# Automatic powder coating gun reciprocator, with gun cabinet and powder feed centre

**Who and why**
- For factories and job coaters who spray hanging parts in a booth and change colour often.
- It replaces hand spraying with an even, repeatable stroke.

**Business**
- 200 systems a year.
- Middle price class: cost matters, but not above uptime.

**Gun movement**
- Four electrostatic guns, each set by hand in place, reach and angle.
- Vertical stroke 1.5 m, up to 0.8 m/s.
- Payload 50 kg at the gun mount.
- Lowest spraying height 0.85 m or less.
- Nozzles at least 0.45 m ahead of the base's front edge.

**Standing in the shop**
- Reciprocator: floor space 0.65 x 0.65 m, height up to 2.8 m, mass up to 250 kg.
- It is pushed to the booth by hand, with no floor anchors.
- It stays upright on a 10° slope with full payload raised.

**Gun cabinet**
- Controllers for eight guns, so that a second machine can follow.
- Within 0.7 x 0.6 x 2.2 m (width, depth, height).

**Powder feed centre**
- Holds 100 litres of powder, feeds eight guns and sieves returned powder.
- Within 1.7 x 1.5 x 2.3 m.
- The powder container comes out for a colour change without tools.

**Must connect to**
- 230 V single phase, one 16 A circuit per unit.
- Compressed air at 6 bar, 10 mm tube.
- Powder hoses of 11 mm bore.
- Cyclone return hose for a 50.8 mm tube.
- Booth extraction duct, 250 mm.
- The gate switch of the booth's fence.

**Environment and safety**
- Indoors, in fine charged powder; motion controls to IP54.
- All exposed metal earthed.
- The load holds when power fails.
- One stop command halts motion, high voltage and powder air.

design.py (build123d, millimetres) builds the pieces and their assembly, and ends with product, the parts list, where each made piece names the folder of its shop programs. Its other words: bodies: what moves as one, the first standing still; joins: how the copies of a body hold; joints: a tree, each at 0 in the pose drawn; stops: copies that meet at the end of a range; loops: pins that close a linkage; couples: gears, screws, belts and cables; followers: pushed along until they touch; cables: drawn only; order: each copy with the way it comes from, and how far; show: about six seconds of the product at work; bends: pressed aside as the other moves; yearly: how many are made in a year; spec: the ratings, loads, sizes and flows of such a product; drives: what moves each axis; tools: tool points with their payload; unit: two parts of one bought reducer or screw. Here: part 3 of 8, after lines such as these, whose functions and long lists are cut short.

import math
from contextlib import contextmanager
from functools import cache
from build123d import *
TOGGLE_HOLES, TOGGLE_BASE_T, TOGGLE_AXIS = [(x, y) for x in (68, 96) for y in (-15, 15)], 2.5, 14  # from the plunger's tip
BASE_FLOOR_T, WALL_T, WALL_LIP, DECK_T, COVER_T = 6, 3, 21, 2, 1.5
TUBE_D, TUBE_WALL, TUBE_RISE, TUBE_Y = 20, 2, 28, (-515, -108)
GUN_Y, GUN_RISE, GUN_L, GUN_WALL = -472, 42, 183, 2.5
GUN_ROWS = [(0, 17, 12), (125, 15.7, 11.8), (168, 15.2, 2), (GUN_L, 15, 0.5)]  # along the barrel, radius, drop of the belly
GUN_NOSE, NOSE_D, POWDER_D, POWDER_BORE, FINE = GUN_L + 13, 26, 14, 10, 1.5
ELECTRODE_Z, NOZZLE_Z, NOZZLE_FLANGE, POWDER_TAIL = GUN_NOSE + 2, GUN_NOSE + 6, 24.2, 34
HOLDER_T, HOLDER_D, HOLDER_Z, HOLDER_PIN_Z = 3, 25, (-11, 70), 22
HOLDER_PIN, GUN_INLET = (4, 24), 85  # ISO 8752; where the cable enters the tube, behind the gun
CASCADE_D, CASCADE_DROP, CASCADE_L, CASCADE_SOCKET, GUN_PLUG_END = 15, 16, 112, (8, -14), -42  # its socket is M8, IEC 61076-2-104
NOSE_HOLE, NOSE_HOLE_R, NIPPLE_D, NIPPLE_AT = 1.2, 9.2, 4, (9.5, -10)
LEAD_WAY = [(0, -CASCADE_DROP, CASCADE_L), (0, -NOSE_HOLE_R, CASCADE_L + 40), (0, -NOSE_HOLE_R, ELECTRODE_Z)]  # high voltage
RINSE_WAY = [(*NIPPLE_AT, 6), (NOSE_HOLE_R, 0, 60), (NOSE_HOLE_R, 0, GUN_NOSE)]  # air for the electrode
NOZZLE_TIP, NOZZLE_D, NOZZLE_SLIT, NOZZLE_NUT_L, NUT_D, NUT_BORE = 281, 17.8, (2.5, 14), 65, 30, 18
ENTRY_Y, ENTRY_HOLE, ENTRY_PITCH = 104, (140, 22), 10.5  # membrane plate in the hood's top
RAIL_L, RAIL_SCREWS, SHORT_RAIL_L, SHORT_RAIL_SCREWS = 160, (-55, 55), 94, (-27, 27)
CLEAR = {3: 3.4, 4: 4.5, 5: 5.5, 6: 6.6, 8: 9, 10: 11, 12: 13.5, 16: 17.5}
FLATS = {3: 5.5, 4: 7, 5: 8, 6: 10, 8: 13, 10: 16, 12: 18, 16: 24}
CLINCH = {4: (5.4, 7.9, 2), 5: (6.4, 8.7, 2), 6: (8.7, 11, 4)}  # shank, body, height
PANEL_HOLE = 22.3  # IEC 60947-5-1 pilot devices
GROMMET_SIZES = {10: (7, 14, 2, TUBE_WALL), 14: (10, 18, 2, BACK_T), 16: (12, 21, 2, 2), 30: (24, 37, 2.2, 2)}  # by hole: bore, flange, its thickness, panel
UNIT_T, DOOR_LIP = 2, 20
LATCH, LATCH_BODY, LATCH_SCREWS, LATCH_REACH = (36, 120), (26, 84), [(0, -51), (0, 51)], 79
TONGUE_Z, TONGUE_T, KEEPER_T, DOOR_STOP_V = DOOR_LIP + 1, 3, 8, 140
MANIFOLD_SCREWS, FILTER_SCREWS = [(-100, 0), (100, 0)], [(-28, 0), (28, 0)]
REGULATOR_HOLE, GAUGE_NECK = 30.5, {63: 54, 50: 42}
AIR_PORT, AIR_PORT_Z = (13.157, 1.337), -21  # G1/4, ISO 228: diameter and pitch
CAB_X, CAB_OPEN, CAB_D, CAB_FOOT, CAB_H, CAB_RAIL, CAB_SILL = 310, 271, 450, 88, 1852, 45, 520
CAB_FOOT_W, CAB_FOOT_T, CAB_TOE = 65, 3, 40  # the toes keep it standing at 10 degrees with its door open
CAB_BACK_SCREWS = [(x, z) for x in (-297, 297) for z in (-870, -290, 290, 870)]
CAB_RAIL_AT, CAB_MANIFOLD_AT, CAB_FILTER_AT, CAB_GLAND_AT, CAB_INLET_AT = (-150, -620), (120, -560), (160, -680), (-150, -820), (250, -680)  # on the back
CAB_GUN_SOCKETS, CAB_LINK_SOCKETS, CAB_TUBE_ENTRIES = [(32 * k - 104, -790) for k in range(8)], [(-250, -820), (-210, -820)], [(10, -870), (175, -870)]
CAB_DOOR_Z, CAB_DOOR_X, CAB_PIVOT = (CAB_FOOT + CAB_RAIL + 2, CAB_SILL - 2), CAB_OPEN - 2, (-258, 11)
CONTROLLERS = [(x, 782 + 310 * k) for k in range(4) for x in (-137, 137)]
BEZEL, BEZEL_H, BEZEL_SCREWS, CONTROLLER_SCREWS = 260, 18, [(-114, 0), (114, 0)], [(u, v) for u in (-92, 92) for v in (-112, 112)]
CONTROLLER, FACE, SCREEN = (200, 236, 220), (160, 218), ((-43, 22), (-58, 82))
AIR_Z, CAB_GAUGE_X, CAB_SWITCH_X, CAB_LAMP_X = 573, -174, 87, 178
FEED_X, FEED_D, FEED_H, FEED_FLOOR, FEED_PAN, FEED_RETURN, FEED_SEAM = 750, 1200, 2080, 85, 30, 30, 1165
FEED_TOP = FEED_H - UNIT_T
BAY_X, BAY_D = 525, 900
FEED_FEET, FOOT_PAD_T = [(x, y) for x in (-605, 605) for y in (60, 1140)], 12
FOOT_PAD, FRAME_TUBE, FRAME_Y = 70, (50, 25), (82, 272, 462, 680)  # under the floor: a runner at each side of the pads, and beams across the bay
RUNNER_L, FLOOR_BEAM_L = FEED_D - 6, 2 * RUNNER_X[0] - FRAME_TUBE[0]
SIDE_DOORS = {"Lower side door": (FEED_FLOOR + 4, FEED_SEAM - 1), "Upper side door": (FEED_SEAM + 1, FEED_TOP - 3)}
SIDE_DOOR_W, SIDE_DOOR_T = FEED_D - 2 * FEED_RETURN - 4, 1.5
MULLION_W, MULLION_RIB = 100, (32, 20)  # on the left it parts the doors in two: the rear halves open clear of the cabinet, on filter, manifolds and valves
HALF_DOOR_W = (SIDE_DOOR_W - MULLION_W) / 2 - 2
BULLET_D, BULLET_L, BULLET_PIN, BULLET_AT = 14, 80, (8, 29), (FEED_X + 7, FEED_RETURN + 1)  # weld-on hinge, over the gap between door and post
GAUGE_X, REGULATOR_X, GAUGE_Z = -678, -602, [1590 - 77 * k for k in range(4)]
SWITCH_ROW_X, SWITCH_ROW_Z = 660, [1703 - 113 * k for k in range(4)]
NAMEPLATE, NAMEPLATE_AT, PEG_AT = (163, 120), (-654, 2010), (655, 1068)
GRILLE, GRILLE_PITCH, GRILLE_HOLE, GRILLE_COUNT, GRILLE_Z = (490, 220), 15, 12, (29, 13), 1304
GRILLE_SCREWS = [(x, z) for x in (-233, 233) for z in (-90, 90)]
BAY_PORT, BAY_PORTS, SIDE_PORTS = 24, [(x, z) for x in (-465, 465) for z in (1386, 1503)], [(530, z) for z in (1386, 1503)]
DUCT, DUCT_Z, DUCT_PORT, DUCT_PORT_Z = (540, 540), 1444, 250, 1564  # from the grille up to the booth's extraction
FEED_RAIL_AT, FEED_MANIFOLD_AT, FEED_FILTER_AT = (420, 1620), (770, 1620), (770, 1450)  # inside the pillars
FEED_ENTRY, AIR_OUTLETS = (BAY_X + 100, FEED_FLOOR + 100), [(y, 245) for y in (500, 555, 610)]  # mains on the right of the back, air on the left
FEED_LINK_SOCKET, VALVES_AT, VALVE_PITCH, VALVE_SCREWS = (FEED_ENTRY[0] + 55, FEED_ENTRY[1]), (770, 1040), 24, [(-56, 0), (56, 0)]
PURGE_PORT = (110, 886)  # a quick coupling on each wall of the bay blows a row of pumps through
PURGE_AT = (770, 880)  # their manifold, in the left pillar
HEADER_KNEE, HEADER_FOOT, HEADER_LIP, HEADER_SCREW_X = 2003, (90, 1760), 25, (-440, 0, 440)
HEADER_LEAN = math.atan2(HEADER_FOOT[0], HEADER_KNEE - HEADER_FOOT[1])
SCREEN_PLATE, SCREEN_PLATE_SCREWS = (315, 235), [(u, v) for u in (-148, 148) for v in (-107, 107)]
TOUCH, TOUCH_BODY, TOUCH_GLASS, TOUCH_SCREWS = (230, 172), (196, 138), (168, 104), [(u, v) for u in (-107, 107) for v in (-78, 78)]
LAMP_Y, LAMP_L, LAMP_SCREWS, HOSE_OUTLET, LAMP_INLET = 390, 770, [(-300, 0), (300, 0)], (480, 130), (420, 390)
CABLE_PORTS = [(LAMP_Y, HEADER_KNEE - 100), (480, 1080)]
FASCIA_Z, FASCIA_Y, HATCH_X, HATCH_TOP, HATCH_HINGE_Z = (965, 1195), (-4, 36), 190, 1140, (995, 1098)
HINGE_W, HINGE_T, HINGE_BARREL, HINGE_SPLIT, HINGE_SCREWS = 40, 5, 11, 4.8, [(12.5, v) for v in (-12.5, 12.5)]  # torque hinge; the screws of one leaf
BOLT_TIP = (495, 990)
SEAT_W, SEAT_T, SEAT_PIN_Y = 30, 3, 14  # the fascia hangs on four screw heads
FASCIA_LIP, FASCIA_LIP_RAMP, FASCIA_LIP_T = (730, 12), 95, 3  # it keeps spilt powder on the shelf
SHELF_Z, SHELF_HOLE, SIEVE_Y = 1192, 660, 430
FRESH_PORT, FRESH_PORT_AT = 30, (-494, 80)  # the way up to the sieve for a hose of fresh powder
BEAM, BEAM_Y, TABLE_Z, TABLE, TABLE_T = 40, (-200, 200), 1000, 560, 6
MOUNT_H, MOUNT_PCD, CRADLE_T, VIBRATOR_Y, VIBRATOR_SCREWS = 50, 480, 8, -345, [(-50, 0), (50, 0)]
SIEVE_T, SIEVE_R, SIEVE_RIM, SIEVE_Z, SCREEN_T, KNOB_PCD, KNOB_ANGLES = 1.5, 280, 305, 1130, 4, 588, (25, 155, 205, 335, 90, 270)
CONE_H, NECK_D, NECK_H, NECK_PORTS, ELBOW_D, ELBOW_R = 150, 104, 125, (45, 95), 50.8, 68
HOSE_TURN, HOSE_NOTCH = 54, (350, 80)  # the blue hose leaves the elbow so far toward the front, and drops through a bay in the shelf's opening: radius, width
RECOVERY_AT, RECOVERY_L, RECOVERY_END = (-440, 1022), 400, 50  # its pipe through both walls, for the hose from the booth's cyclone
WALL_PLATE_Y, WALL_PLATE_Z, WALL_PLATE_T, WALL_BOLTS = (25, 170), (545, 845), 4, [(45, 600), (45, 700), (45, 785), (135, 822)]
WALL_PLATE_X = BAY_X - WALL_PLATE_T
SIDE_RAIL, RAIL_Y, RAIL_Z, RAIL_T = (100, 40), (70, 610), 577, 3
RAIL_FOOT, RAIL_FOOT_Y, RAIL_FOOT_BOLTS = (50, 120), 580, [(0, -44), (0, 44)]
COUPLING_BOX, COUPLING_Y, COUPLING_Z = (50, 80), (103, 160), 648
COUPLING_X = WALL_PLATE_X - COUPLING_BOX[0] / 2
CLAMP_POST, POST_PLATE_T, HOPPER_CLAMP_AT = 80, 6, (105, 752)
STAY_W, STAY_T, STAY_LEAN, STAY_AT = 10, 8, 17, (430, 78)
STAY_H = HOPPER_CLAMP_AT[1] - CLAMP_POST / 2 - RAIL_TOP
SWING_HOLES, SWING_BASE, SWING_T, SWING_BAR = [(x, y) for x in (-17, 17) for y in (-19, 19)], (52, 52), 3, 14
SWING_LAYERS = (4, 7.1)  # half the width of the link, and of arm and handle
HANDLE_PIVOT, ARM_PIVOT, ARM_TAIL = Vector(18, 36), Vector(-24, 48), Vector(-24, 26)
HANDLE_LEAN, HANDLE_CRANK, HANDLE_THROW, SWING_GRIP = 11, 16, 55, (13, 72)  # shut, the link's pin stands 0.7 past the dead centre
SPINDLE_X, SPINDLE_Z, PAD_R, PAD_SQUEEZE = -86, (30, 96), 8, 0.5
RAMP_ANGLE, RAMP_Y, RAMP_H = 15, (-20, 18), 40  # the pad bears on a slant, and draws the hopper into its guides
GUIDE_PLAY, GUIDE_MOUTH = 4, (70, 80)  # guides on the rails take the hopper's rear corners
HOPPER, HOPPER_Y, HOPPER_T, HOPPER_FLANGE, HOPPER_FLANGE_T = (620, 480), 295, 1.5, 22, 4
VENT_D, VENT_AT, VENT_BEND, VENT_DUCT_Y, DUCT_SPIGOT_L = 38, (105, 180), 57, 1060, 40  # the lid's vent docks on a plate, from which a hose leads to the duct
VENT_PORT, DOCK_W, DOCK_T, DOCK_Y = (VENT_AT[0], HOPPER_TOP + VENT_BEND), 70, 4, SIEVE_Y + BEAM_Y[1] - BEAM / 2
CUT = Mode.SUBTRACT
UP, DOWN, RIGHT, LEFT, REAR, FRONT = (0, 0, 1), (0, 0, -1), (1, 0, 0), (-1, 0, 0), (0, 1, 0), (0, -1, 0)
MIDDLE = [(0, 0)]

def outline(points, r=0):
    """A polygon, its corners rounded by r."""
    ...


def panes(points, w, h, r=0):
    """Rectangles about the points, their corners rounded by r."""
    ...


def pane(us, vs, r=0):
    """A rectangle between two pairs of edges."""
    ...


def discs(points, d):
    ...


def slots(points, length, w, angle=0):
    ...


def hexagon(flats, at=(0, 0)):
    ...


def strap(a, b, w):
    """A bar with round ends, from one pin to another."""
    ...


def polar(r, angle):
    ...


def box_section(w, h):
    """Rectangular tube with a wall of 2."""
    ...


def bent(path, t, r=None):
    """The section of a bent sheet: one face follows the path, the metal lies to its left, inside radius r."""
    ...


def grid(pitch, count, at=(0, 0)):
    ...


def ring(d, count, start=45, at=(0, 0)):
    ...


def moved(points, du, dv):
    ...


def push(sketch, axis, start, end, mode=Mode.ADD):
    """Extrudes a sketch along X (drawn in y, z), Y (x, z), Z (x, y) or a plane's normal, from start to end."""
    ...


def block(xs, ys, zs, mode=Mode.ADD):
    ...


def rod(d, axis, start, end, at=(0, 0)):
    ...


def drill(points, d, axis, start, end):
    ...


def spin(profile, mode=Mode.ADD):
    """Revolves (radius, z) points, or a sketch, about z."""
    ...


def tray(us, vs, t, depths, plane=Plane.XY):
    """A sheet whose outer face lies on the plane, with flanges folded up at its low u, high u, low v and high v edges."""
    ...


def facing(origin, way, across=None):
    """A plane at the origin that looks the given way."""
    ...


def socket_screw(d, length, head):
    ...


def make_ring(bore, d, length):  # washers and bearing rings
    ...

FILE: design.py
def make_tube_grommet():  # as it lies on the tube, whose axis is z
    bore, flange, lip, _ = GROMMET_SIZES[10]
    inside = TUBE_D - 2 * TUBE_WALL
    with BuildPart() as grommet:
        for d, outer, inner in ((flange, TUBE_D + 2 * lip, TUBE_D), (10, TUBE_D, inside), (12, inside, inside - lip)):
            with BuildPart():
                rod(d, "Y", 0, TUBE_D)
                push(discs(MIDDLE, outer) - discs(MIDDLE, inner), "Z", -flange, flange, Mode.INTERSECT)
        drill(MIDDLE, bore, "Y", 0, TUBE_D)
    return grommet.part


def make_tube_plug(d, wall, hole=0):
    with BuildPart() as plug:
        spin([(hole / 2, -12), (d / 2 - wall, -12), (d / 2 - wall, 0), (d / 2, 0), (d / 2, 0.12 * d), (0.36 * d, 0.3 * d), (max(hole / 2, 0.15 * d) + 0.5, 0.38 * d), (hole / 2, 0.38 * d)])
    return plug.part


def barrel(z, r, drop):
    """A section of the gun: the barrel above, the belly for the cascade below."""
    return Pos(0, 0, z) * slots([(0, -drop / 2)], 2 * r + drop, 2 * r, 90)


def gun_skin():
    with BuildPart() as skin:
        loft([barrel(*row) for row in GUN_ROWS], ruled=True)
        rod(NOSE_D, "Z", GUN_L, GUN_NOSE)
    return skin.part


def gun_room():
    with BuildPart() as room:
        loft([barrel(min(z, GUN_L - GUN_WALL), r - GUN_WALL, drop) for z, r, drop in GUN_ROWS], ruled=True)
        spin([(0, GUN_L - GUN_WALL), (NOSE_D / 2 - 2.6, GUN_L - GUN_WALL), (NOSE_D / 2 - 2.9, GUN_NOSE - GUN_WALL), (POWDER_D / 2 + 0.15, GUN_NOSE - GUN_WALL), (POWDER_D / 2 + 0.15, GUN_NOSE), (0, GUN_NOSE)])
        push(discs([LEAD_WAY[-1][:2], RINSE_WAY[-1][:2]], NOSE_HOLE), "Z", GUN_NOSE - GUN_WALL, GUN_NOSE)
    return room.part


def make_gun_body():  # the nozzle points to +z
    with BuildPart() as body:
        add(gun_skin())
        add(gun_room(), mode=CUT)
    return body.part


def holder_outline(z, inset):
    """The barrel's end and the socket below it, with the web between them."""
    _, r, drop = GUN_ROWS[0]
    lean = math.asin((r - HOLDER_D / 2) / (GUN_RISE - drop))
    r, low, out = r - inset, HOLDER_D / 2 - inset, Vector(math.cos(lean), -math.sin(lean))
    belly, socket = Vector(0, -drop) + out * r, Vector(0, -GUN_RISE) + out * low
    with BuildSketch() as section:
        with BuildLine():
            RadiusArc((0, r), (r, 0), r)
            Line((r, 0), (r, -drop))
            RadiusArc((r, -drop), belly, r)
            Line(belly, socket)
            RadiusArc(socket, (0, -GUN_RISE - low), low)
            mirror(about=Plane.YZ)
        make_face()
    return Pos(0, 0, z) * section.sketch


def holder_moulding():
    _, r, drop = GUN_ROWS[0]
    socket, (rear, nose) = (0, -GUN_RISE), HOLDER_Z
    with BuildPart() as holder:
        push(holder_outline(0, 0), "Z", -HOLDER_T, 0)
        loft([holder_outline(-HOLDER_T, 0), holder_outline(rear, 0.2)])  # a rim stiffens the web
        add(holder_pocket(rear), mode=CUT)
        loft([barrel(0, r - GUN_WALL - 0.05, drop), barrel(6, r - GUN_WALL - 0.25, drop)])  # spigot in the body
        loft([barrel(0, r - GUN_WALL - 2.05, drop), barrel(6, r - GUN_WALL - 1.9, drop)], mode=CUT)
        add(Pos(*socket) * holder_socket(rear, nose))
        add(Pos(*socket) * holder_core(rear, nose), mode=CUT)
        drill(MIDDLE, POWDER_D + 0.2, "Z", -HOLDER_T, 0)
        drill([(0, -CASCADE_DROP)], CASCADE_SOCKET[0] + 0.2, "Z", -HOLDER_T, 0)
        drill([NIPPLE_AT, (-NIPPLE_AT[0], NIPPLE_AT[1])], NIPPLE_D + 0.1, "Z", -HOLDER_T, 0)  # rinsing air; the resin's way in
    return holder.part


def holder_pocket(rear):
    with BuildPart() as pocket:
        loft([holder_outline(-HOLDER_T, HOLDER_T), holder_outline(rear, HOLDER_T - 0.2)])
        fillet(pocket.faces().sort_by(Axis.Z)[-1].edges(), HOLDER_T / 2)
    return pocket.part


def holder_socket(rear, nose):
    r, floor = HOLDER_D / 2, GUN_Y - TUBE_Y[0]
    with BuildPart() as socket:
        spin([(0, rear), (r - 0.5, rear), (r - 0.3, -HOLDER_T), (r - 0.1, -HOLDER_T), (r - 0.6, floor + 6), (5, nose), (0, nose)])
    return socket.part


def holder_core(rear, nose):
    r, floor = TUBE_D / 2, GUN_Y - TUBE_Y[0]
    with BuildPart() as core:
        spin([(0, rear), (r - 0.2, rear), (r - 1, floor + 5), (3, nose - 3), (0, nose - 3)])
    return core.part


def drill_point(d, mouth, floor):
    with BuildPart() as hole:
        spin([(0, mouth), (d / 2 + 0.5, mouth), (d / 2, mouth + 0.5), (d / 2, floor), (0, floor + 0.3 * d)])
    return hole.part


def make_gun_holder():
    with BuildPart() as holder:
        add(holder_moulding())
        add(Pos(0, -GUN_RISE) * drill_point(TUBE_D, HOLDER_Z[0], GUN_Y - TUBE_Y[0]), mode=CUT)  # seat of the tube
        drill([(-GUN_RISE, HOLDER_PIN_Z)], HOLDER_PIN[0], "X", -HOLDER_D, HOLDER_D)
    return holder.part


def make_powder_tube():  # it ties body and holder together; its tail takes an 11 mm powder hose
    r, bore = POWDER_D / 2, POWDER_BORE / 2
    with BuildPart() as tube:
        spin([(bore, -POWDER_TAIL), (5.6, -POWDER_TAIL), (6, 1 - POWDER_TAIL), (6, -16), (r, -15), (r, GUN_NOSE), (r + 1.5, GUN_NOSE), (r + 1.5, ELECTRODE_Z), (bore, ELECTRODE_Z)])
    return tube.part


def make_cascade():
    d, end = CASCADE_SOCKET
    with BuildPart() as cascade:
        spin([(0, end), (d / 2, end), (d / 2, 0), (CASCADE_D / 2, 0), (CASCADE_D / 2, CASCADE_L - 6), (3, CASCADE_L), (0, CASCADE_L)])
    return cascade.part


def make_gun_plug():  # it passes the holes of the gun's tube
    d, end = CASCADE_SOCKET
    with BuildPart() as plug:
        spin([(0, GUN_PLUG_END), (3.5, GUN_PLUG_END), (4.8, GUN_PLUG_END + 8), (4.8, end + 6), (d / 2, end + 6), (d / 2, end), (0, end)])
    return plug.part


def make_air_nipple():
    r, end = NIPPLE_D / 2, RINSE_WAY[0][2]
    with BuildPart() as nipple:
        spin([(1, -22), (r - 0.4, -22), (r, -18), (r - 0.4, -18), (r, -14), (r, 0), (r + 0.8, 0), (r + 0.8, end), (1, end)])
    return nipple.part


def make_potting():
    """Resin that fills the barrel round cascade and lead, cast in vacuum."""
    with BuildPart() as resin:
        add(gun_room())
        push(panes(MIDDLE, 80, 80), "Z", RINSE_WAY[0][2], GUN_NOSE - GUN_WALL, Mode.INTERSECT)
        add(Pos(0, -CASCADE_DROP) * make_cascade(), mode=CUT)
        drill(MIDDLE, POWDER_D + 0.1, "Z", 0, GUN_NOSE)  # the acetal tube doesn't stick, and can be changed
        for way in (LEAD_WAY, RINSE_WAY):
            loft([Pos(point) * discs(MIDDLE, NOSE_HOLE) for point in way], ruled=True, mode=CUT)
    return resin.part


def make_electrode_holder():  # air runs from the ring-shaped room behind it through the wedge, and along the needle
    t, end = NOZZLE_Z - ELECTRODE_Z, NOZZLE_TIP - ELECTRODE_Z - 11
    with BuildPart() as holder:
        spin(pane((POWDER_BORE / 2, NOZZLE_FLANGE / 2), (0, t)))
        push(outline([(-0.5, 0), (0.5, 0), (1.4, 1.5), (1.4, t), (-1.4, t), (-1.4, 1.5)]), "Y", -6, 0)
        spin([(0, -4), (1.8, 0), (1.8, end - 8), (1.1, end), (0, end)])
        drill(MIDDLE, 1.5, "Z", 1.6, end)
        drill([(0, 2.4)], NOSE_HOLE, "Y", -NOSE_HOLE_R, 0)
        drill([(0, -NOSE_HOLE_R)], 1.5, "Z", 0, 3.2)
    return holder.part


def make_electrode():  # contact ring, wire and needle
    with BuildPart() as electrode:
        spin(pane((NOSE_HOLE_R - 0.3, NOSE_HOLE_R + 0.3), (-0.4, 0)))
        rod(0.4, "Z", 0, 2.6, (0, -NOSE_HOLE_R))
        block((-0.15, 0.15), (-NOSE_HOLE_R, 0), (2.25, 2.55))
        rod(0.8, "Z", 1.6, NOZZLE_TIP - ELECTRODE_Z + 1)
    return electrode.part


def make_nozzle():  # flat jet; z = 0 lies on the electrode holder's flange
    r, tip, bore = NOZZLE_D / 2, NOZZLE_TIP - NOZZLE_Z, POWDER_BORE / 2
    with BuildPart() as nozzle:
        spin([(bore, 0), (NOZZLE_FLANGE / 2, 0), (NOZZLE_FLANGE / 2, 5), (r, 5), (r, tip - 22), (5, tip), (0, tip), (0, tip - 7), (bore, tip - 10)])
        push(panes([(0, tip)], NOZZLE_SLIT[0], 2 * NOZZLE_SLIT[1]), "Y", -r, r, CUT)
    return nozzle.part


def make_nozzle_nut():  # z = 0 lies toward the gun
    thread, seat, room = GUN_NOSE - GUN_L - 1, NOZZLE_Z - GUN_L + 4, NOZZLE_FLANGE / 2 + 0.1
    with BuildPart() as nut:
        spin([(NOSE_D / 2, 0), (NUT_D / 2, 0), (NUT_D / 2, 38), (11, NOZZLE_NUT_L), (NUT_BORE / 2, NOZZLE_NUT_L), (NUT_BORE / 2, seat), (room, seat), (room, thread + 2.5), (NOSE_D / 2, thread + 2.5)])
    return nut.part


# ================================================================ Fittings of both cabinets
def door(w, h, t=UNIT_T):
    """A door with its outer face on z = 0, and the cut-out for its latch near the +x edge."""
    tray((-w / 2, w / 2), (-h / 2, h / 2), t, (DOOR_LIP,) * 4)
    push(panes([(w / 2 + 2 - LATCH_REACH, 0)], LATCH_BODY[0] + 0.6, LATCH_BODY[1] + 0.6, 2), "Z", 0, t, CUT)
    drill(moved(LATCH_SCREWS, w / 2 + 2 - LATCH_REACH, 0), CLEAR[4], "Z", 0, t)


def make_door_latch():  # its handle lies flush; z = 0 is the door's face and +z the inside
    with BuildPart() as latch:
        push(panes(MIDDLE, *LATCH, 10), "Z", -7, 0)
        chamfer(latch.faces().sort_by(Axis.Z)[0].edges(), 2)
        push(panes([(0, 8)], 22, 78, 5), "Z", -7, -5, CUT)
        push(panes([(0, 8)], 19, 75, 4), "Z", -8, -5)
        rod(16, "Z", -9, -7, (0, -44))
        push(panes(MIDDLE, *LATCH_BODY, 2), "Z", 0, TONGUE_Z - 1)
        drill(LATCH_SCREWS, 4, "Z", -5, 0)
        drill(MIDDLE, 14.1, "Z", 2, TONGUE_Z)
        drill(MIDDLE, 18.1, "Z", 2, 6.1)
    return latch.part


def make_latch_spindle():  # the handle swings out and turns it by a quarter
    with BuildPart() as spindle:
        spin([(0, 2.05), (9, 2.05), (9, 6.05), (7, 6.05), (7, TONGUE_Z), (0, TONGUE_Z)])
        push(panes(MIDDLE, 8, 8), "Z", TONGUE_Z, TONGUE_Z + TONGUE_T - 0.3)
        drill(MIDDLE, 5, "Z", TONGUE_Z - 9, TONGUE_Z + TONGUE_T)
    return spindle.part


def make_latch_tongue():  # it passes over the door's lip
    with BuildPart() as tongue:
        push(pane((-10, LATCH_REACH + 18), (-10, 10), 6), "Z", TONGUE_Z, TONGUE_Z + TONGUE_T)
        push(panes(MIDDLE, 8.1, 8.1), "Z", TONGUE_Z, TONGUE_Z + TONGUE_T, CUT)
    return tongue.part


def make_latch_keeper():  # on the post's back, x = 0 at the post's edge; the tongue rides up its ramps
    with BuildPart() as keeper:
        push(outline([(-35, UNIT_T), (35, UNIT_T), (35, TONGUE_Z - 5), (12, TONGUE_Z), (-12, TONGUE_Z), (-35, TONGUE_Z - 5)]), "X", 5, 5 + KEEPER_T)
    return keeper.part


def make_door_stop():  # the door's lip shuts on it
    with BuildPart() as stop:
        push(bent([(-14, DOOR_LIP), (3, DOOR_LIP), (3, UNIT_T), (25, UNIT_T)], UNIT_T), "Y", -25, 25)
    return stop.part


def make_flange_screw():  # M5 x 10, comes with the latch
    return socket_screw(5, 10, [(5.9, 0), (5.9, 1), (4.3, 1), (3.6, 2.1), (2.2, 2.75)])


def make_air_coupling():  # through a panel, whose face is z = 0
    with BuildPart() as coupling:
        spin([(0, -14), (8, -14), (8, 22), (6.5, 22), (6.5, 26), (0, 26)])
        push(hexagon(19), "Z", 0, 6)
        drill(MIDDLE, 10, "Z", -14, 26)
    return coupling.part


def make_gauge(d):
    r, neck = d / 2, GAUGE_NECK[d] / 2
    with BuildPart() as gauge:
        spin([(0, -40), (5, -40), (5, -24), (neck, -24), (neck, 0), (r + 2, 0), (r + 2, 7), (r, 10), (r - 3, 10), (r - 3, 5), (0, 5)])
    return gauge.part


def make_dial(d):
    r = d / 2 - 3
    with BuildPart() as dial:
        rod(2 * r, "Z", 5, 6)
        with BuildSketch(Plane.XY.offset(5.7)), PolarLocations(r - 4, 11, -45, 270, endpoint=True):
            Rectangle(5, 0.8)
        extrude(amount=1, mode=CUT)
        push(outline([(2, 5), (5, 2), (-0.6 * r, -0.6 * r)]), "Z", 6, 7.5)  # needle
    return dial.part


def make_regulator():  # its shoulder lies on the panel's back, at z = 0
    with BuildPart() as regulator:
        push(panes(MIDDLE, 40, 40, 4), "Z", -42, 0)
        spin([(0, 0), (15, 0), (15, 12), (12, 12), (12, 15), (14.5, 15), (14.5, 37), (12, 40), (0, 40)])
        for s in (1, -1):
            drill([(0, AIR_PORT_Z)], AIR_PORT[0], "X", s * 9, s * 20)
    return regulator.part


def make_regulator_nut():
    with BuildPart() as nut:
        spin([(15, 0), (23, 0), (23, 7), (21, 9), (15, 9)])
    return nut.part


def make_lamp_lens():
    with BuildPart() as lens:
        spin([(0, 9), (12, 9), (12, 15), (9, 18), (0, 19)])
    return lens.part


def make_manifold():
    with BuildPart() as manifold:
        push(panes(MIDDLE, 220, 25), "Z", 0, 25)
        drill([(0, 12.5)], 10, "X", -90, 90)
        drill(grid((20, 0), (9, 1)), 8, "Z", 12.5, 25)
        drill(MANIFOLD_SCREWS, CLEAR[4], "Z", 0, 25)
    return manifold.part


def make_air_filter():
    with BuildPart() as unit:
        push(panes(MIDDLE, 72, 30, 3), "Z", 0, 2)
        push(panes(MIDDLE, 42, 36, 3), "Z", 2, 52)
        rod(38, "Y", -110, -18, (0, 30))  # bowl
        drill(FILTER_SCREWS, CLEAR[4], "Z", 0, 2)
    return unit.part


# ================================================================ Gun cabinet
def make_cabinet_side():
    with BuildPart() as side:
        push(bent([(CAB_OPEN, 0), (CAB_X, 0), (CAB_X, CAB_D), (CAB_X - 25, CAB_D)], UNIT_T), "Z", -CAB_H / 2, CAB_H / 2)
        drill(CAB_BACK_SCREWS, 4, "Y", CAB_D - UNIT_T, CAB_D)
    return side.part


def make_cabinet_end():  # floor and roof
    t = UNIT_T
    with BuildPart() as end:
        push(bent([(DOOR_LIP + t, CAB_RAIL), (0, CAB_RAIL), (0, 0), (CAB_D - 2 * t, 0)], t), "X", -CAB_OPEN, CAB_OPEN)
        block((t - CAB_X, CAB_X - t), (2 * t, CAB_D - 2 * t), (0, t))
        drill([CAB_PIVOT], 5, "Z", CAB_RAIL - t, CAB_RAIL)
    return end.part


def make_cabinet_panel():
    t, top = UNIT_T, CAB_FOOT + CAB_H - CAB_RAIL
    with BuildPart() as panel:
        push(bent([(DOOR_LIP + t, top), (t, top), (t, CAB_SILL), (DOOR_LIP + t, CAB_SILL)], t), "X", -CAB_OPEN - 18, CAB_OPEN + 18)
        push(panes(CONTROLLERS, CONTROLLER[0] + 4, CONTROLLER[1] + 4, 2), "Y", t, 2 * t, CUT)
        drill([p for at in CONTROLLERS for p in moved(BEZEL_SCREWS, *at)], 4, "Y", t, 2 * t)
        drill([(CAB_GAUGE_X, AIR_Z)], GAUGE_NECK[63] + 0.5, "Y", t, 2 * t)
        drill([(0, AIR_Z)], REGULATOR_HOLE, "Y", t, 2 * t)
        drill([(CAB_SWITCH_X, AIR_Z), (CAB_LAMP_X, AIR_Z)], PANEL_HOLE, "Y", t, 2 * t)
        drill([CAB_PIVOT], 5, "Z", CAB_SILL, CAB_SILL + t)
    return panel.part


def make_cabinet_shelf():
    with BuildPart() as shelf:
        push(bent([(200, -20), (200, 0), (60, 0), (60, -20)], UNIT_T), "X", UNIT_T - CAB_X, CAB_X - UNIT_T)
    return shelf.part


def make_cabinet_foot():
    with BuildPart() as foot:
        push(bent([(-CAB_FOOT_W, 0), (0, 0), (0, CAB_FOOT), (-CAB_FOOT_W, CAB_FOOT)], CAB_FOOT_T), "Y", -(CAB_D + CAB_TOE) / 2, (CAB_D + CAB_TOE) / 2)
    return foot.part


def make_cabinet_back():  # seen from inside
    with BuildPart() as back:
        push(panes(MIDDLE, 2 * CAB_X - 8, CAB_H, 3), "Z", -UNIT_T, 0)
        drill(CAB_BACK_SCREWS, CLEAR[5], "Z", -UNIT_T, 0)  # wide, for the long pattern
        drill([*moved([(u, 0) for u in RAIL_SCREWS], *CAB_RAIL_AT), *moved(MANIFOLD_SCREWS, *CAB_MANIFOLD_AT), *moved(FILTER_SCREWS, *CAB_FILTER_AT)], 4, "Z", -UNIT_T, 0)
        drill([CAB_GLAND_AT], 20.2, "Z", -UNIT_T, 0)
        drill([CAB_INLET_AT, *CAB_GUN_SOCKETS, *CAB_LINK_SOCKETS], 16.2, "Z", -UNIT_T, 0)
        push(panes(CAB_TUBE_ENTRIES, *ENTRY_HOLE, 4), "Z", -UNIT_T, 0, CUT)  # the controllers' 24 air tubes leave here
    return back.part


def make_cabinet_door():
    h = CAB_DOOR_Z[1] - CAB_DOOR_Z[0]
    with BuildPart() as leaf:
        door(2 * CAB_DOOR_X, h)
        drill([CAB_PIVOT], 6.3, "Y", -h / 2, h / 2)
    return leaf.part


def make_door_pivot():  # shoulder screw
    with BuildPart() as pivot:
        spin([(0, -8), (2.5, -8), (2.5, 0), (3, 0), (3, 4.5), (5, 4.5), (5, 9), (0, 9)])
        push(hexagon(3), "Z", 6.5, 9, CUT)
    return pivot.part


def make_controller_bezel():  # its face is z = 0, its flanges go to +z
    with BuildPart() as bezel:
        tray((-BEZEL / 2, BEZEL / 2), (-BEZEL / 2, BEZEL / 2), UNIT_T, (BEZEL_H,) * 4)
        push(panes(MIDDLE, FACE[0] + 2, FACE[1] + 2, 3), "Z", 0, UNIT_T, CUT)
        drill(BEZEL_SCREWS + CONTROLLER_SCREWS, CLEAR[4], "Z", 0, UNIT_T)
    return bezel.part


def make_controller():  # its face is z = 0 and looks to +z
    w, h, d = CONTROLLER
    with BuildPart() as case:
        push(panes(MIDDLE, w, h, 2), "Z", -d, 0)
        push(panes(MIDDLE, w - 3, h - 3, 1), "Z", 2 - d, -8, CUT)
        drill(CONTROLLER_SCREWS, 4, "Z", -6, 0)
        push(discs([*grid((36, 0), (4, 1), (0, -70)), (-50, 60), (50, 60)], 16), "Z", -d - 14, -d)  # air couplings and sockets
    return case.part


def make_controller_keypad():
    with BuildPart() as keypad:
        push(panes(MIDDLE, *FACE, 3), "Z", 0, 1)
        push(pane(*SCREEN, 2), "Z", 0, 1, CUT)
        push(panes([*grid((25, 24), (2, 4), (55, -14)), (-66, 70), (-66, 18)], 15, 15, 3), "Z", 1, 2.5)
        push(discs([(55, 72), *grid((26, 0), (2, 1), (55, 47)), *grid((26, 0), (2, 1), (55, -88))], 16), "Z", 1, 3)
    return keypad.part


def make_controller_display():
    with BuildPart() as display:
        push(pane(*SCREEN, 2), "Z", 0, 0.8)
    return display.part


# ================================================================ Feed centre: enclosure
def make_feed_floor():
    with BuildPart() as pan:
        tray((-FEED_X - UNIT_T, FEED_X + UNIT_T), (-FEED_D - UNIT_T, UNIT_T), UNIT_T, (FEED_PAN,) * 4, facing((0, 0, 0), DOWN))
    return pan.part


def frame_tube(length):
    with BuildPart() as tube:
        push(box_section(*FRAME_TUBE), "X", -length / 2, length / 2)
    return tube.part


def make_floor_runner():
    return frame_tube(RUNNER_L)


def make_floor_beam():
    return frame_tube(FLOOR_BEAM_L)


def make_foot_pad():
    with BuildPart() as pad:
        push(panes(MIDDLE, FOOT_PAD, FOOT_PAD, 5), "Z", -FOOT_PAD_T, 0)
        drill(MIDDLE, 12, "Z", -FOOT_PAD_T, 0)
    return pad.part

def make_levelling_foot():
    with BuildPart() as foot:
        spin([(0, 0), (41, 0), (41, 9), (30, 18), (12, 24), (12, 30), (6, 30), (6, FEED_FLOOR - UNIT_T - 1), (0, FEED_FLOOR - UNIT_T - 1)])
    return foot.part


BRACKET_BOLTS = WALL_BOLTS + moved(RAIL_FOOT_BOLTS, RAIL_FOOT_Y, RAIL_Z)


def bolt_screws(s):
    return [(s * (BOLT_TIP[0] + u), BOLT_TIP[1] + v) for u, v in TOGGLE_HOLES]


def feed_pillar(s, low, high):
    """The front, the wall of the bay and the door post of a service pillar; s is its side."""
    path = [(s * BAY_X, BAY_D + UNIT_T), (s * BAY_X, 0), (s * FEED_X, 0), (s * FEED_X, FEED_RETURN)]
    push(bent(path[::s], UNIT_T), "Z", low, high)
    if low < BOLT_TIP[1]:
        drill(bolt_screws(s), CLINCH[5][0], "Y", 0, UNIT_T)
        for points, d in ((BRACKET_BOLTS, CLEAR[8]), ([PURGE_PORT], 16.2)):
            drill(points, d, "X", s * BAY_X, s * (BAY_X + UNIT_T))
    if high > SHELF_Z:
        drill(SIDE_PORTS, BAY_PORT, "X", s * BAY_X, s * (BAY_X + UNIT_T))


def make_right_pillar():
    with BuildPart() as pillar:
        feed_pillar(1, FEED_FLOOR, FEED_TOP)
        drill([(SWITCH_ROW_X, z) for z in SWITCH_ROW_Z], PANEL_HOLE, "Y", 0, UNIT_T)
        drill([PEG_AT], CLINCH[5][0], "Y", 0, UNIT_T)
        drill(moved([(u, 0) for u in RAIL_SCREWS], *FEED_RAIL_AT), 4, "X", BAY_X, BAY_X + UNIT_T)
        drill(CABLE_PORTS, 30, "X", BAY_X, BAY_X + UNIT_T)  # cables to header and sieve
    return pillar.part


def make_lower_left_pillar():
    with BuildPart() as pillar:
        feed_pillar(-1, FEED_FLOOR, FEED_SEAM)
        drill(AIR_OUTLETS, 16.2, "X", -BAY_X - UNIT_T, -BAY_X)
        drill([*moved(VALVE_SCREWS, *VALVES_AT), *moved(MANIFOLD_SCREWS, *PURGE_AT)], 4, "X", -BAY_X - UNIT_T, -BAY_X)
    return pillar.part


def make_upper_left_pillar():
    with BuildPart() as pillar:
        feed_pillar(-1, FEED_SEAM, FEED_TOP)
        drill([(GAUGE_X, z) for z in GAUGE_Z], GAUGE_NECK[50] + 0.5, "Y", 0, UNIT_T)
        drill([(REGULATOR_X, z) for z in GAUGE_Z], REGULATOR_HOLE, "Y", 0, UNIT_T)
        drill([*moved(MANIFOLD_SCREWS, *FEED_MANIFOLD_AT), *moved(FILTER_SCREWS, *FEED_FILTER_AT)], 4, "X", -BAY_X - UNIT_T, -BAY_X)
        drill(CABLE_PORTS[:1], 30, "X", -BAY_X - UNIT_T, -BAY_X)  # air to the blow gun
    return pillar.part


def make_bay_wall():
    with BuildPart() as wall:
        push(pane((-BAY_X, BAY_X), (FEED_FLOOR, FEED_TOP)), "Y", 0, UNIT_T)
        push(panes([(0, GRILLE_Z)], *[GRILLE_PITCH * count for count in GRILLE_COUNT], 3), "Y", 0, UNIT_T, CUT)
        drill(moved(GRILLE_SCREWS, 0, GRILLE_Z), 4, "Y", 0, UNIT_T)
        drill(BAY_PORTS, BAY_PORT, "Y", 0, UNIT_T)
        drill([VENT_PORT], VENT_D + 10, "Y", 0, UNIT_T)
        drill([RECOVERY_AT], ELBOW_D + 0.2, "Y", 0, UNIT_T)
        drill([(s * COUPLING_X, COUPLING_Z) for s in (1, -1)], 16, "Y", 0, UNIT_T)  # air to the brackets' couplings
        drill([(x, HEADER_FOOT[1] + 15) for x in HEADER_SCREW_X], CLEAR[4], "Y", 0, UNIT_T)
    return wall.part


def make_grille():
    with BuildPart() as grille:
        holes = [Pos(at) * Wire.make_rect(GRILLE_HOLE, GRILLE_HOLE) for at in grid((GRILLE_PITCH,) * 2, GRILLE_COUNT)]
        extrude(Face(panes(MIDDLE, *GRILLE, 3).wire(), [*holes, *discs(GRILLE_SCREWS, CLEAR[5]).wires()]), amount=COVER_T, dir=UP, clean=False)
    return grille.part


def make_hole_plug():  # the panel's face is z = 0
    r = BAY_PORT / 2
    with BuildPart() as plug:
        spin([(0, -UNIT_T - 2), (r - 0.5, -UNIT_T - 2), (r + 0.8, -UNIT_T), (r, -UNIT_T), (r, 0), (r + 3, 0), (r + 2, 2), (0, 2)])
    return plug.part


def make_valve_block():  # four valves on one base, their coils toward +y
    with BuildPart() as valves:
        push(panes(MIDDLE, 126, 50, 3), "Z", 0, 25)
        push(panes(grid((VALVE_PITCH, 0), (4, 1)), 22, 66, 2), "Z", 25, 60)
        push(panes(grid((VALVE_PITCH, 0), (4, 1), (0, 48)), 20, 32, 2), "Z", 28, 57)
        drill(VALVE_SCREWS, CLEAR[4], "Z", 0, 25)
    return valves.part


def make_duct_half():  # keeps the extracted powder out of the service pillars
    x, z = DUCT[0] / 2, DUCT[1] / 2
    with BuildPart() as half:
        push(bent([(-x, 0), (-x, -z), (x, -z), (x, 0)], UNIT_T), "Y", BAY_D + UNIT_T, FEED_D - UNIT_T)
    return half.part


def make_lower_duct_half():
    with BuildPart() as half:
        add(make_duct_half())
        drill([(VENT_PORT[0], VENT_DUCT_Y)], VENT_D - 2 * HOPPER_T, "Z", -DUCT[1], 0)
    return half.part


def make_duct_spigot():
    return make_ring(VENT_D - 2 * HOPPER_T, VENT_D, DUCT_SPIGOT_L)


def make_feed_back():
    with BuildPart() as back:
        push(bent([(FEED_X, -FEED_RETURN), (FEED_X, 0), (-FEED_X, 0), (-FEED_X, -FEED_RETURN)], UNIT_T), "Z", FEED_FLOOR, FEED_TOP)
        drill([(0, DUCT_PORT_Z)], DUCT_PORT, "Y", -UNIT_T, 0)
        drill([RECOVERY_AT], ELBOW_D + 0.2, "Y", -UNIT_T, 0)
        drill([FEED_ENTRY], 20.2, "Y", -UNIT_T, 0)
        drill([(-FEED_ENTRY[0], FEED_ENTRY[1]), FEED_LINK_SOCKET], 16.2, "Y", -UNIT_T, 0)
    return back.part


def make_feed_roof():
    with BuildPart() as roof:
        push(pane((-FEED_X, FEED_X), (0, FEED_D), 4), "Z", 0, UNIT_T)
        drill([(x, 15) for x in HEADER_SCREW_X], CLEAR[4], "Z", 0, UNIT_T)
    return roof.part


def make_recovery_pipe():
    return make_ring(ELBOW_D - 2 * SIEVE_T, ELBOW_D, RECOVERY_L)


def make_mullion():  # its outer face lies on x = 0
    edge, (w, depth) = MULLION_W / 2, MULLION_RIB
    with BuildPart() as mullion:
        push(bent([(0, edge), (0, w / 2), (depth, w / 2), (depth, -w / 2), (0, -w / 2), (0, -edge)], UNIT_T), "Z", FEED_FLOOR, FEED_TOP)
    return mullion.part


def side_door(name, w):
    with BuildPart() as leaf:
        door(w, SIDE_DOORS[name][1] - SIDE_DOORS[name][0], SIDE_DOOR_T)
    return leaf.part


def make_lower_side_door():
    return side_door("Lower side door", SIDE_DOOR_W)


def make_upper_side_door():
    return side_door("Upper side door", SIDE_DOOR_W)


def make_lower_half_door():
    return side_door("Lower side door", HALF_DOOR_W)


def make_upper_half_door():
    return side_door("Upper side door", HALF_DOOR_W)


def make_hinge_half(s, k):
    """For the right (s = 1) or left side: the lower half with its pin and a flag on the post (k = -1), or the upper with a flag on the door."""
    r, end, (pin, lift) = BULLET_D / 2, k * BULLET_L / 2, BULLET_PIN
    with BuildPart() as half:
        spin([(0, 0), (r, 0), (r, end - 5 * k), (5.5, end - 1.5 * k), (2, end), (0, end)])
        block((-s * r, s * (3 - r)), (k, 18 * k), (2 * k, end - 6 * k))
        if k < 0:
            rod(pin, "Z", 0, lift)
        else:
            drill(MIDDLE, pin + 0.2, "Z", 0, lift + 1)
    return half.part


SCREEN_PLANE = facing((0, HEADER_FOOT[0] / 2, (HEADER_KNEE + HEADER_FOOT[1]) / 2), (0, -math.cos(HEADER_LEAN), -math.sin(HEADER_LEAN)))


def make_header():
    t, (_, z) = UNIT_T, HEADER_FOOT
    with BuildPart() as header:
        push(bent([(HEADER_LIP, FEED_TOP), (0, FEED_TOP), (0, HEADER_KNEE), HEADER_FOOT, (BAY_D, z), (BAY_D, z + HEADER_LIP)], t), "X", 0.5 - BAY_X, BAY_X - 0.5)
        push(panes(MIDDLE, TOUCH[0] + 30, TOUCH[1] + 10, 5), SCREEN_PLANE, -t, 0, CUT)
        drill(SCREEN_PLATE_SCREWS, 4, SCREEN_PLANE, -t, 0)
        drill([(x, 15) for x in HEADER_SCREW_X], 4, "Z", FEED_TOP - t, FEED_TOP)
        drill([(x, z + 15) for x in HEADER_SCREW_X], 4, "Y", BAY_D - t, BAY_D)
        drill(moved(LAMP_SCREWS, 0, LAMP_Y), CLEAR[4], "Z", z, z + t)
        drill([HOSE_OUTLET, LAMP_INLET], 16, "Z", z, z + t)
    return header.part


def make_screen_plate():
    with BuildPart() as plate:
        push(panes(MIDDLE, *SCREEN_PLATE, 3), "Z", 0, UNIT_T)
        push(panes(MIDDLE, TOUCH_BODY[0] + 2, TOUCH_BODY[1] + 2, 2), "Z", 0, UNIT_T, CUT)
        drill(SCREEN_PLATE_SCREWS + TOUCH_SCREWS, CLEAR[4], "Z", 0, UNIT_T)
    return plate.part


def make_touch_panel():
    with BuildPart() as panel:
        push(panes(MIDDLE, *TOUCH, 6), "Z", 0, 8)
        chamfer(panel.faces().sort_by(Axis.Z)[-1].edges(), 2)
        push(panes([(0, 6)], TOUCH_GLASS[0] + 3, TOUCH_GLASS[1] + 3), "Z", 6, 8, CUT)
        push(panes(MIDDLE, *TOUCH_BODY, 2), "Z", -34, 0)
        drill(TOUCH_SCREWS, 4, "Z", 0, 5)
    return panel.part


def make_touch_glass():
    with BuildPart() as glass:
        push(panes([(0, 6)], *TOUCH_GLASS), "Z", 6, 7)
    return glass.part


def make_bay_lamp():  # it shines to +z
    with BuildPart() as lamp:
        push(outline([(-28, 0), (28, 0), (24, 12), (12, 20), (-12, 20), (-24, 12)]), "X", -LAMP_L / 2, LAMP_L / 2)
        drill(LAMP_SCREWS, 4, "Z", 0, 6)
    return lamp.part


def make_nameplate():
    with BuildPart() as plate:
        push(panes(MIDDLE, *NAMEPLATE, 4), "Z", 0, 1)
    return plate.part


def make_shelf():
    middle = Vector(0, SIEVE_Y)
    with BuildPart() as shelf:
        tray((-BAY_X, BAY_X), (-BAY_D, -FASCIA_Y[1]), UNIT_T, (DOOR_LIP,) * 4, facing((0, 0, 0), DOWN))
        push(discs([middle], SHELF_HOLE) + strap(middle, middle - polar(HOSE_NOTCH[0], HOSE_TURN), HOSE_NOTCH[1]), "Z", -UNIT_T, 0, CUT)
        drill([FRESH_PORT_AT], FRESH_PORT, "Z", -UNIT_T, 0)
    return shelf.part


def make_step_grommet():  # shut until a step is cut off to suit the hose; the panel's face is z = 0
    r = FRESH_PORT / 2
    with BuildPart() as grommet:
        spin([(r - 3, -UNIT_T - 2), (r - 0.5, -UNIT_T - 2), (r + 0.8, -UNIT_T), (r, -UNIT_T), (r, 0), (r + 5, 0), (r + 5, 5), (r + 1, 6), (r + 1, 11), (r - 4, 12), (r - 4, 16), (0, 16), (0, 14), (r - 6, 14), (r - 6, 9), (r - 3, 9)])
    return grommet.part


def make_fascia_seat():  # an arm under each of the fascia's long flanges
    (front, rear), (low, high), x = FASCIA_Y, FASCIA_Z, SEAT_W / 2
    web, top = rear - SEAT_T - 0.5, high - UNIT_T - SEAT_T - 0.5
    with BuildPart() as seat:
        push(bent([(front + 6, top), (web, top), (web, low), (front + 3, low)], SEAT_T), "X", -x, x)
        push(panes([(s * x, high) for s in (1, -1)], 8, 40), "Y", front, rear, CUT)  # clears the fascia's end
        drill([(0, SEAT_PIN_Y)], 5, "Z", low - SEAT_T, high)
    return seat.part


def make_fascia():
    (front, rear), (low, high) = FASCIA_Y, FASCIA_Z
    with BuildPart() as fascia:
        tray((1 - BAY_X, BAY_X - 1), (-high, -low), UNIT_T, (rear - front - 8, rear - front - 8, rear - front, rear - front - 8), facing((0, front, 0), REAR))
        push(slots([(s * (BAY_X - SEAT_W / 2), SEAT_PIN_Y) for s in (1, -1)], 12, 9.5), "Z", low, high, CUT)
        block((-HATCH_X - 2, HATCH_X + 2), (front, rear), (low, HATCH_TOP + 2), CUT)
        drill([(-HATCH_X - 1 - u, z + v) for z in HATCH_HINGE_Z for u, v in HINGE_SCREWS], CLEAR[4], "Y", front, front + UNIT_T)
    return fascia.part


def make_fascia_lip():
    x, h = FASCIA_LIP[0] / 2, FASCIA_LIP[1]
    with BuildPart() as lip:
        push(outline([(-x, 0), (x, 0), (x, FASCIA_LIP_T), (x - FASCIA_LIP_RAMP, h), (FASCIA_LIP_RAMP - x, h), (-x, FASCIA_LIP_T)]), "Y", 0, FASCIA_LIP_T)
    return lip.part


def make_hatch():
    with BuildPart() as hatch:
        push(pane((-HATCH_X, HATCH_X), (FASCIA_Z[0], HATCH_TOP), 2), "Y", 0, UNIT_T)
        drill([(-HATCH_X - 1 + u, z + v) for z in HATCH_HINGE_Z for u, v in HINGE_SCREWS], CLEAR[4], "Y", 0, UNIT_T)
    return hatch.part


def hinge_leaf(s, low, high):
    """A leaf on z = 0, toward s * x, whose barrel reaches from low to high along y."""
    r = HINGE_BARREL / 2
    push(pane((s * (r + 0.3), s * HINGE_W / 2), (-HINGE_W / 2, HINGE_W / 2), 2), "Z", 0, HINGE_T)
    block((0, s * (r + 3)), (low, high), (0, HINGE_T))
    rod(HINGE_BARREL, "Y", low, high, (0, r))
    for u, v in HINGE_SCREWS:
        add(Pos(s * u, v, HINGE_T - 2.33) * Solid.make_cone(2.15, 4.48, 2.33), mode=CUT)
        drill([(s * u, v)], 4.3, "Z", 0, HINGE_T)


def make_fixed_leaf():
    with BuildPart() as leaf:
        hinge_leaf(-1, -HINGE_W / 2, HINGE_SPLIT)
        rod(5, "Y", 0, 16, (0, HINGE_BARREL / 2))
        rod(7, "Y", 16, 18, (0, HINGE_BARREL / 2))
    return leaf.part


def make_moving_leaf():
    with BuildPart() as leaf:
        hinge_leaf(1, HINGE_SPLIT + 0.05, HINGE_W / 2)
        drill([(0, HINGE_BARREL / 2)], 5.04, "Y", 0, 16)
        drill([(0, HINGE_BARREL / 2)], 7.1, "Y", 15.95, HINGE_W / 2)
    return leaf.part


def make_peg():  # shoulder screw
    with BuildPart() as peg:
        spin([(0, -6), (2.5, -6), (2.5, 0), (4, 0), (4, 4), (2.5, 4), (2.5, 50), (4, 50), (4, 54), (0, 54)])
    return peg.part


def make_blow_gun():  # it hangs by the eye at its origin
    with BuildPart() as gun:
        push(outline([(-12, 10), (12, 10), (22, -14), (42, -16), (42, -34), (-20, -36), (-34, -50), (-44, -104), (-56, -104), (-52, -48), (-88, -52), (-92, -30), (-22, -14)], 3), "Z", 0, 14)
        rod(7, "X", 42, 150, (-25, 7))
        drill(MIDDLE, 9, "Z", 0, 14)
    return gun.part


# ================================================================ Feed centre: side brackets and the hopper's clamps
def make_wall_plate():
    with BuildPart() as plate:
        push(pane(WALL_PLATE_Y, WALL_PLATE_Z, 6), "X", -WALL_PLATE_T / 2, WALL_PLATE_T / 2)
        drill(WALL_BOLTS, CLEAR[8], "X", -WALL_PLATE_T, WALL_PLATE_T)
    return plate.part


def make_rail_foot():  # its slots take up what the welding leaves
    with BuildPart() as foot:
        push(panes(MIDDLE, *RAIL_FOOT, 6), "X", -WALL_PLATE_T / 2, WALL_PLATE_T / 2)
        push(slots(RAIL_FOOT_BOLTS, CLEAR[8] + 4, CLEAR[8]), "X", -WALL_PLATE_T, WALL_PLATE_T, CUT)
    return foot.part


def make_side_rail():
    with BuildPart() as rail:
        push(box_section(*SIDE_RAIL), "Z", 0, RAIL_Y[1] - RAIL_Y[0])
    return rail.part


def end_plate(w, h, t):
    """Closes a tube, and leaves a step for the weld."""
    push(panes(MIDDLE, w - 1, h - 1, 3.5), "Z", 0, t)


def make_rail_end():
    with BuildPart() as plate:
        end_plate(*SIDE_RAIL, RAIL_T)
        drill(MIDDLE, 5, "Z", 0, RAIL_T)  # vents the tube
    return plate.part


def make_coupling_box():  # open at the rear, for the nut and the air tube
    with BuildPart() as box:
        push(box_section(*COUPLING_BOX), "Z", 0, COUPLING_Y[1] - COUPLING_Y[0])
    return box.part


def make_coupling_plate():
    with BuildPart() as plate:
        end_plate(*COUPLING_BOX, RAIL_T)
        drill(MIDDLE, 16.2, "Z", 0, RAIL_T)
    return plate.part


def make_clamp_post():
    with BuildPart() as post:
        push(box_section(CLAMP_POST, CLAMP_POST), "Z", 0, CLAMP_POST)
    return post.part


def make_post_plate():
    with BuildPart() as plate:
        end_plate(CLAMP_POST, CLAMP_POST, POST_PLATE_T)
        drill(SWING_HOLES, 6, "Z", 0, POST_PLATE_T)
    return plate.part


def make_rail_stay():  # it leans toward +x
    x = STAY_W / 2
    with BuildPart() as stay:
        push(outline([(-x, 0), (x, 0), (STAY_LEAN + x, STAY_H), (STAY_LEAN - x, STAY_H)]), "Y", -STAY_T / 2, STAY_T / 2)
    return stay.part


def make_hopper_guide():  # the hopper's rear corner is the origin
    (flare, length), rail = GUIDE_MOUTH, WALL_PLATE_X - SIDE_RAIL[0] / 2 - HOPPER[0] / 2
    with BuildPart() as guide:
        push(outline([(-30, 0), (GUIDE_PLAY, 0), (GUIDE_PLAY, -20), (flare, -20 - length), (rail, -20 - length), (rail, 40), (-30, 40)], 2), "Z", -RAIL_T / 2, RAIL_T / 2)
    return guide.part


LINK_PIN = HANDLE_PIVOT - polar(HANDLE_CRANK, -HANDLE_LEAN)
STOP_RIVET = HANDLE_PIVOT + polar((SWING_BAR + 5) / 2 / math.cos(math.radians(HANDLE_THROW / 2)), HANDLE_THROW / 2 - 90 - HANDLE_LEAN)  # it stops the handle at both ends


def make_swing_base():
    """Swing-arm toggle clamp: its base lies on z = 0, the handle toward +x, and the spindle presses toward +z."""
    (length, w), inner = SWING_BASE, SWING_LAYERS[1] + 0.1
    with BuildPart() as base:
        for s in (1, -1):
            push(pane((-length / 2, length / 2), (s * inner, s * w / 2)), "Z", 0, SWING_T)
            cheek = outline([(-20, -6), (22, -6), (22, 12), (29, 20), (27, 44), (-31, 57), (-33, 42), (-20, 24)], 5) & pane((-length, length), (0, 2 * w))
            push(cheek - discs([(0, 24)], 15), "Y", s * inner, s * (inner + SWING_T))
        for at, d in ((HANDLE_PIVOT, 6), (ARM_PIVOT, 6), (STOP_RIVET, 5)):
            rod(d, "Y", -inner, inner, at)
            for s in (1, -1):
                rod(d + 2, "Y", s * (inner + SWING_T), s * (inner + SWING_T + 1.5), at)
        drill(SWING_HOLES, CLEAR[6], "Z", 0, SWING_T)
    return base.part


def make_swing_handle():
    inner, outer = SWING_LAYERS
    with BuildPart() as handle:
        bar = Pos(HANDLE_PIVOT) * Rot(0, 0, -HANDLE_LEAN)
        push(discs([LINK_PIN], SWING_BAR) + bar * pane((-HANDLE_CRANK, SWING_GRIP[0]), (-SWING_BAR / 2, SWING_BAR / 2)), "Y", -outer, outer)
        push(bar * pane((-2 * HANDLE_CRANK, 6), (-SWING_BAR, SWING_BAR)), "Y", -inner - 0.1, inner + 0.1, CUT)
        drill([HANDLE_PIVOT, LINK_PIN], 6.1, "Y", -outer, outer)
    return handle.part


def make_swing_grip():
    along = polar(1, -HANDLE_LEAN)
    with BuildPart() as grip:
        push(panes(MIDDLE, 16, 18, 6), facing((HANDLE_PIVOT.X, 0, HANDLE_PIVOT.Y), (along.X, 0, along.Y)), *SWING_GRIP)
        fillet(grip.faces().sort_by(Axis.X)[-1].edges(), 5)
    return grip.part


def make_swing_link():
    inner, outer = SWING_LAYERS
    with BuildPart() as link:
        push(strap(LINK_PIN, ARM_TAIL, 11), "Y", -inner, inner)
        push(discs([LINK_PIN, ARM_TAIL], 6), "Y", -outer, outer)
    return link.part


def make_swing_arm():  # a U-bar, in whose slot the spindle is set
    (inner, outer), end, z = SWING_LAYERS, SPINDLE_X - 12, ARM_PIVOT.Y
    with BuildPart() as arm:
        push(pane((end, ARM_PIVOT.X), (z - SWING_BAR / 2, z + SWING_BAR / 2)) + strap(ARM_PIVOT, ARM_TAIL, SWING_BAR), "Y", -outer, outer)
        block((end + SWING_T, 0), (-inner - 0.1, inner + 0.1), (0, 2 * z), CUT)
        drill([ARM_PIVOT, ARM_TAIL], 6.1, "Y", -outer, outer)
    return arm.part


def make_swing_spindle():  # M8, with a flanged washer and a nut on each side of the arm
    at = (SPINDLE_X, 0)
    with BuildPart() as spindle:
        rod(8, "Z", *SPINDLE_Z, at)
        for s in (1, -1):
            seat = ARM_PIVOT.Y + s * SWING_BAR / 2
            rod(20, "Z", seat, seat + 1.5 * s, at)
            push(hexagon(FLATS[8], at), "Z", seat + 1.5 * s, seat + 8 * s)
    return spindle.part


def make_swing_pad():
    at, end = (SPINDLE_X, 0), SPINDLE_Z[1]
    with BuildPart() as pad:
        rod(2 * PAD_R, "Z", end - 12, end, at)
        with Locations((*at, end)):
            Sphere(PAD_R, arc_size1=0, align=None)
        drill([at], 8, "Z", end - 12, end)
    return pad.part


def make_clamp_ramp():  # the hopper's wall is x = 0, and the spindle stands at y = 0
    slant, (front, rear) = math.radians(RAMP_ANGLE), RAMP_Y
    x = WALL_PLATE_X - CLAMP_POST - POST_PLATE_T - SPINDLE_Z[1] - (PAD_R - PAD_SQUEEZE) / math.cos(slant) - HOPPER[0] / 2
    with BuildPart() as ramp:
        push(bent([(0, front), *[(x + y * math.tan(slant), y) for y in RAMP_Y], (0, rear)], UNIT_T), "Z", -RAMP_H / 2, RAMP_H / 2)
    return ramp.part


# ================================================================ Feed centre: sieve
MOUNTS = ring(MOUNT_PCD, 2, 30) + ring(MOUNT_PCD, 2, -30)


def make_sieve_beam():
    with BuildPart() as beam:
        push(panes(MIDDLE, BEAM, BEAM, 4), "X", -BAY_X, BAY_X)
        push(panes(MIDDLE, BEAM - 4, BEAM - 4, 2), "X", -BAY_X, BAY_X, CUT)
    return beam.part


def make_sieve_table():
    with BuildPart() as table:
        push(panes(MIDDLE, TABLE, TABLE - 80, 10), "Z", -TABLE_T, 0)
        drill(MIDDLE, 200, "Z", -TABLE_T, 0)
        drill(MOUNTS, CLEAR[8], "Z", -TABLE_T, 0)
    return table.part
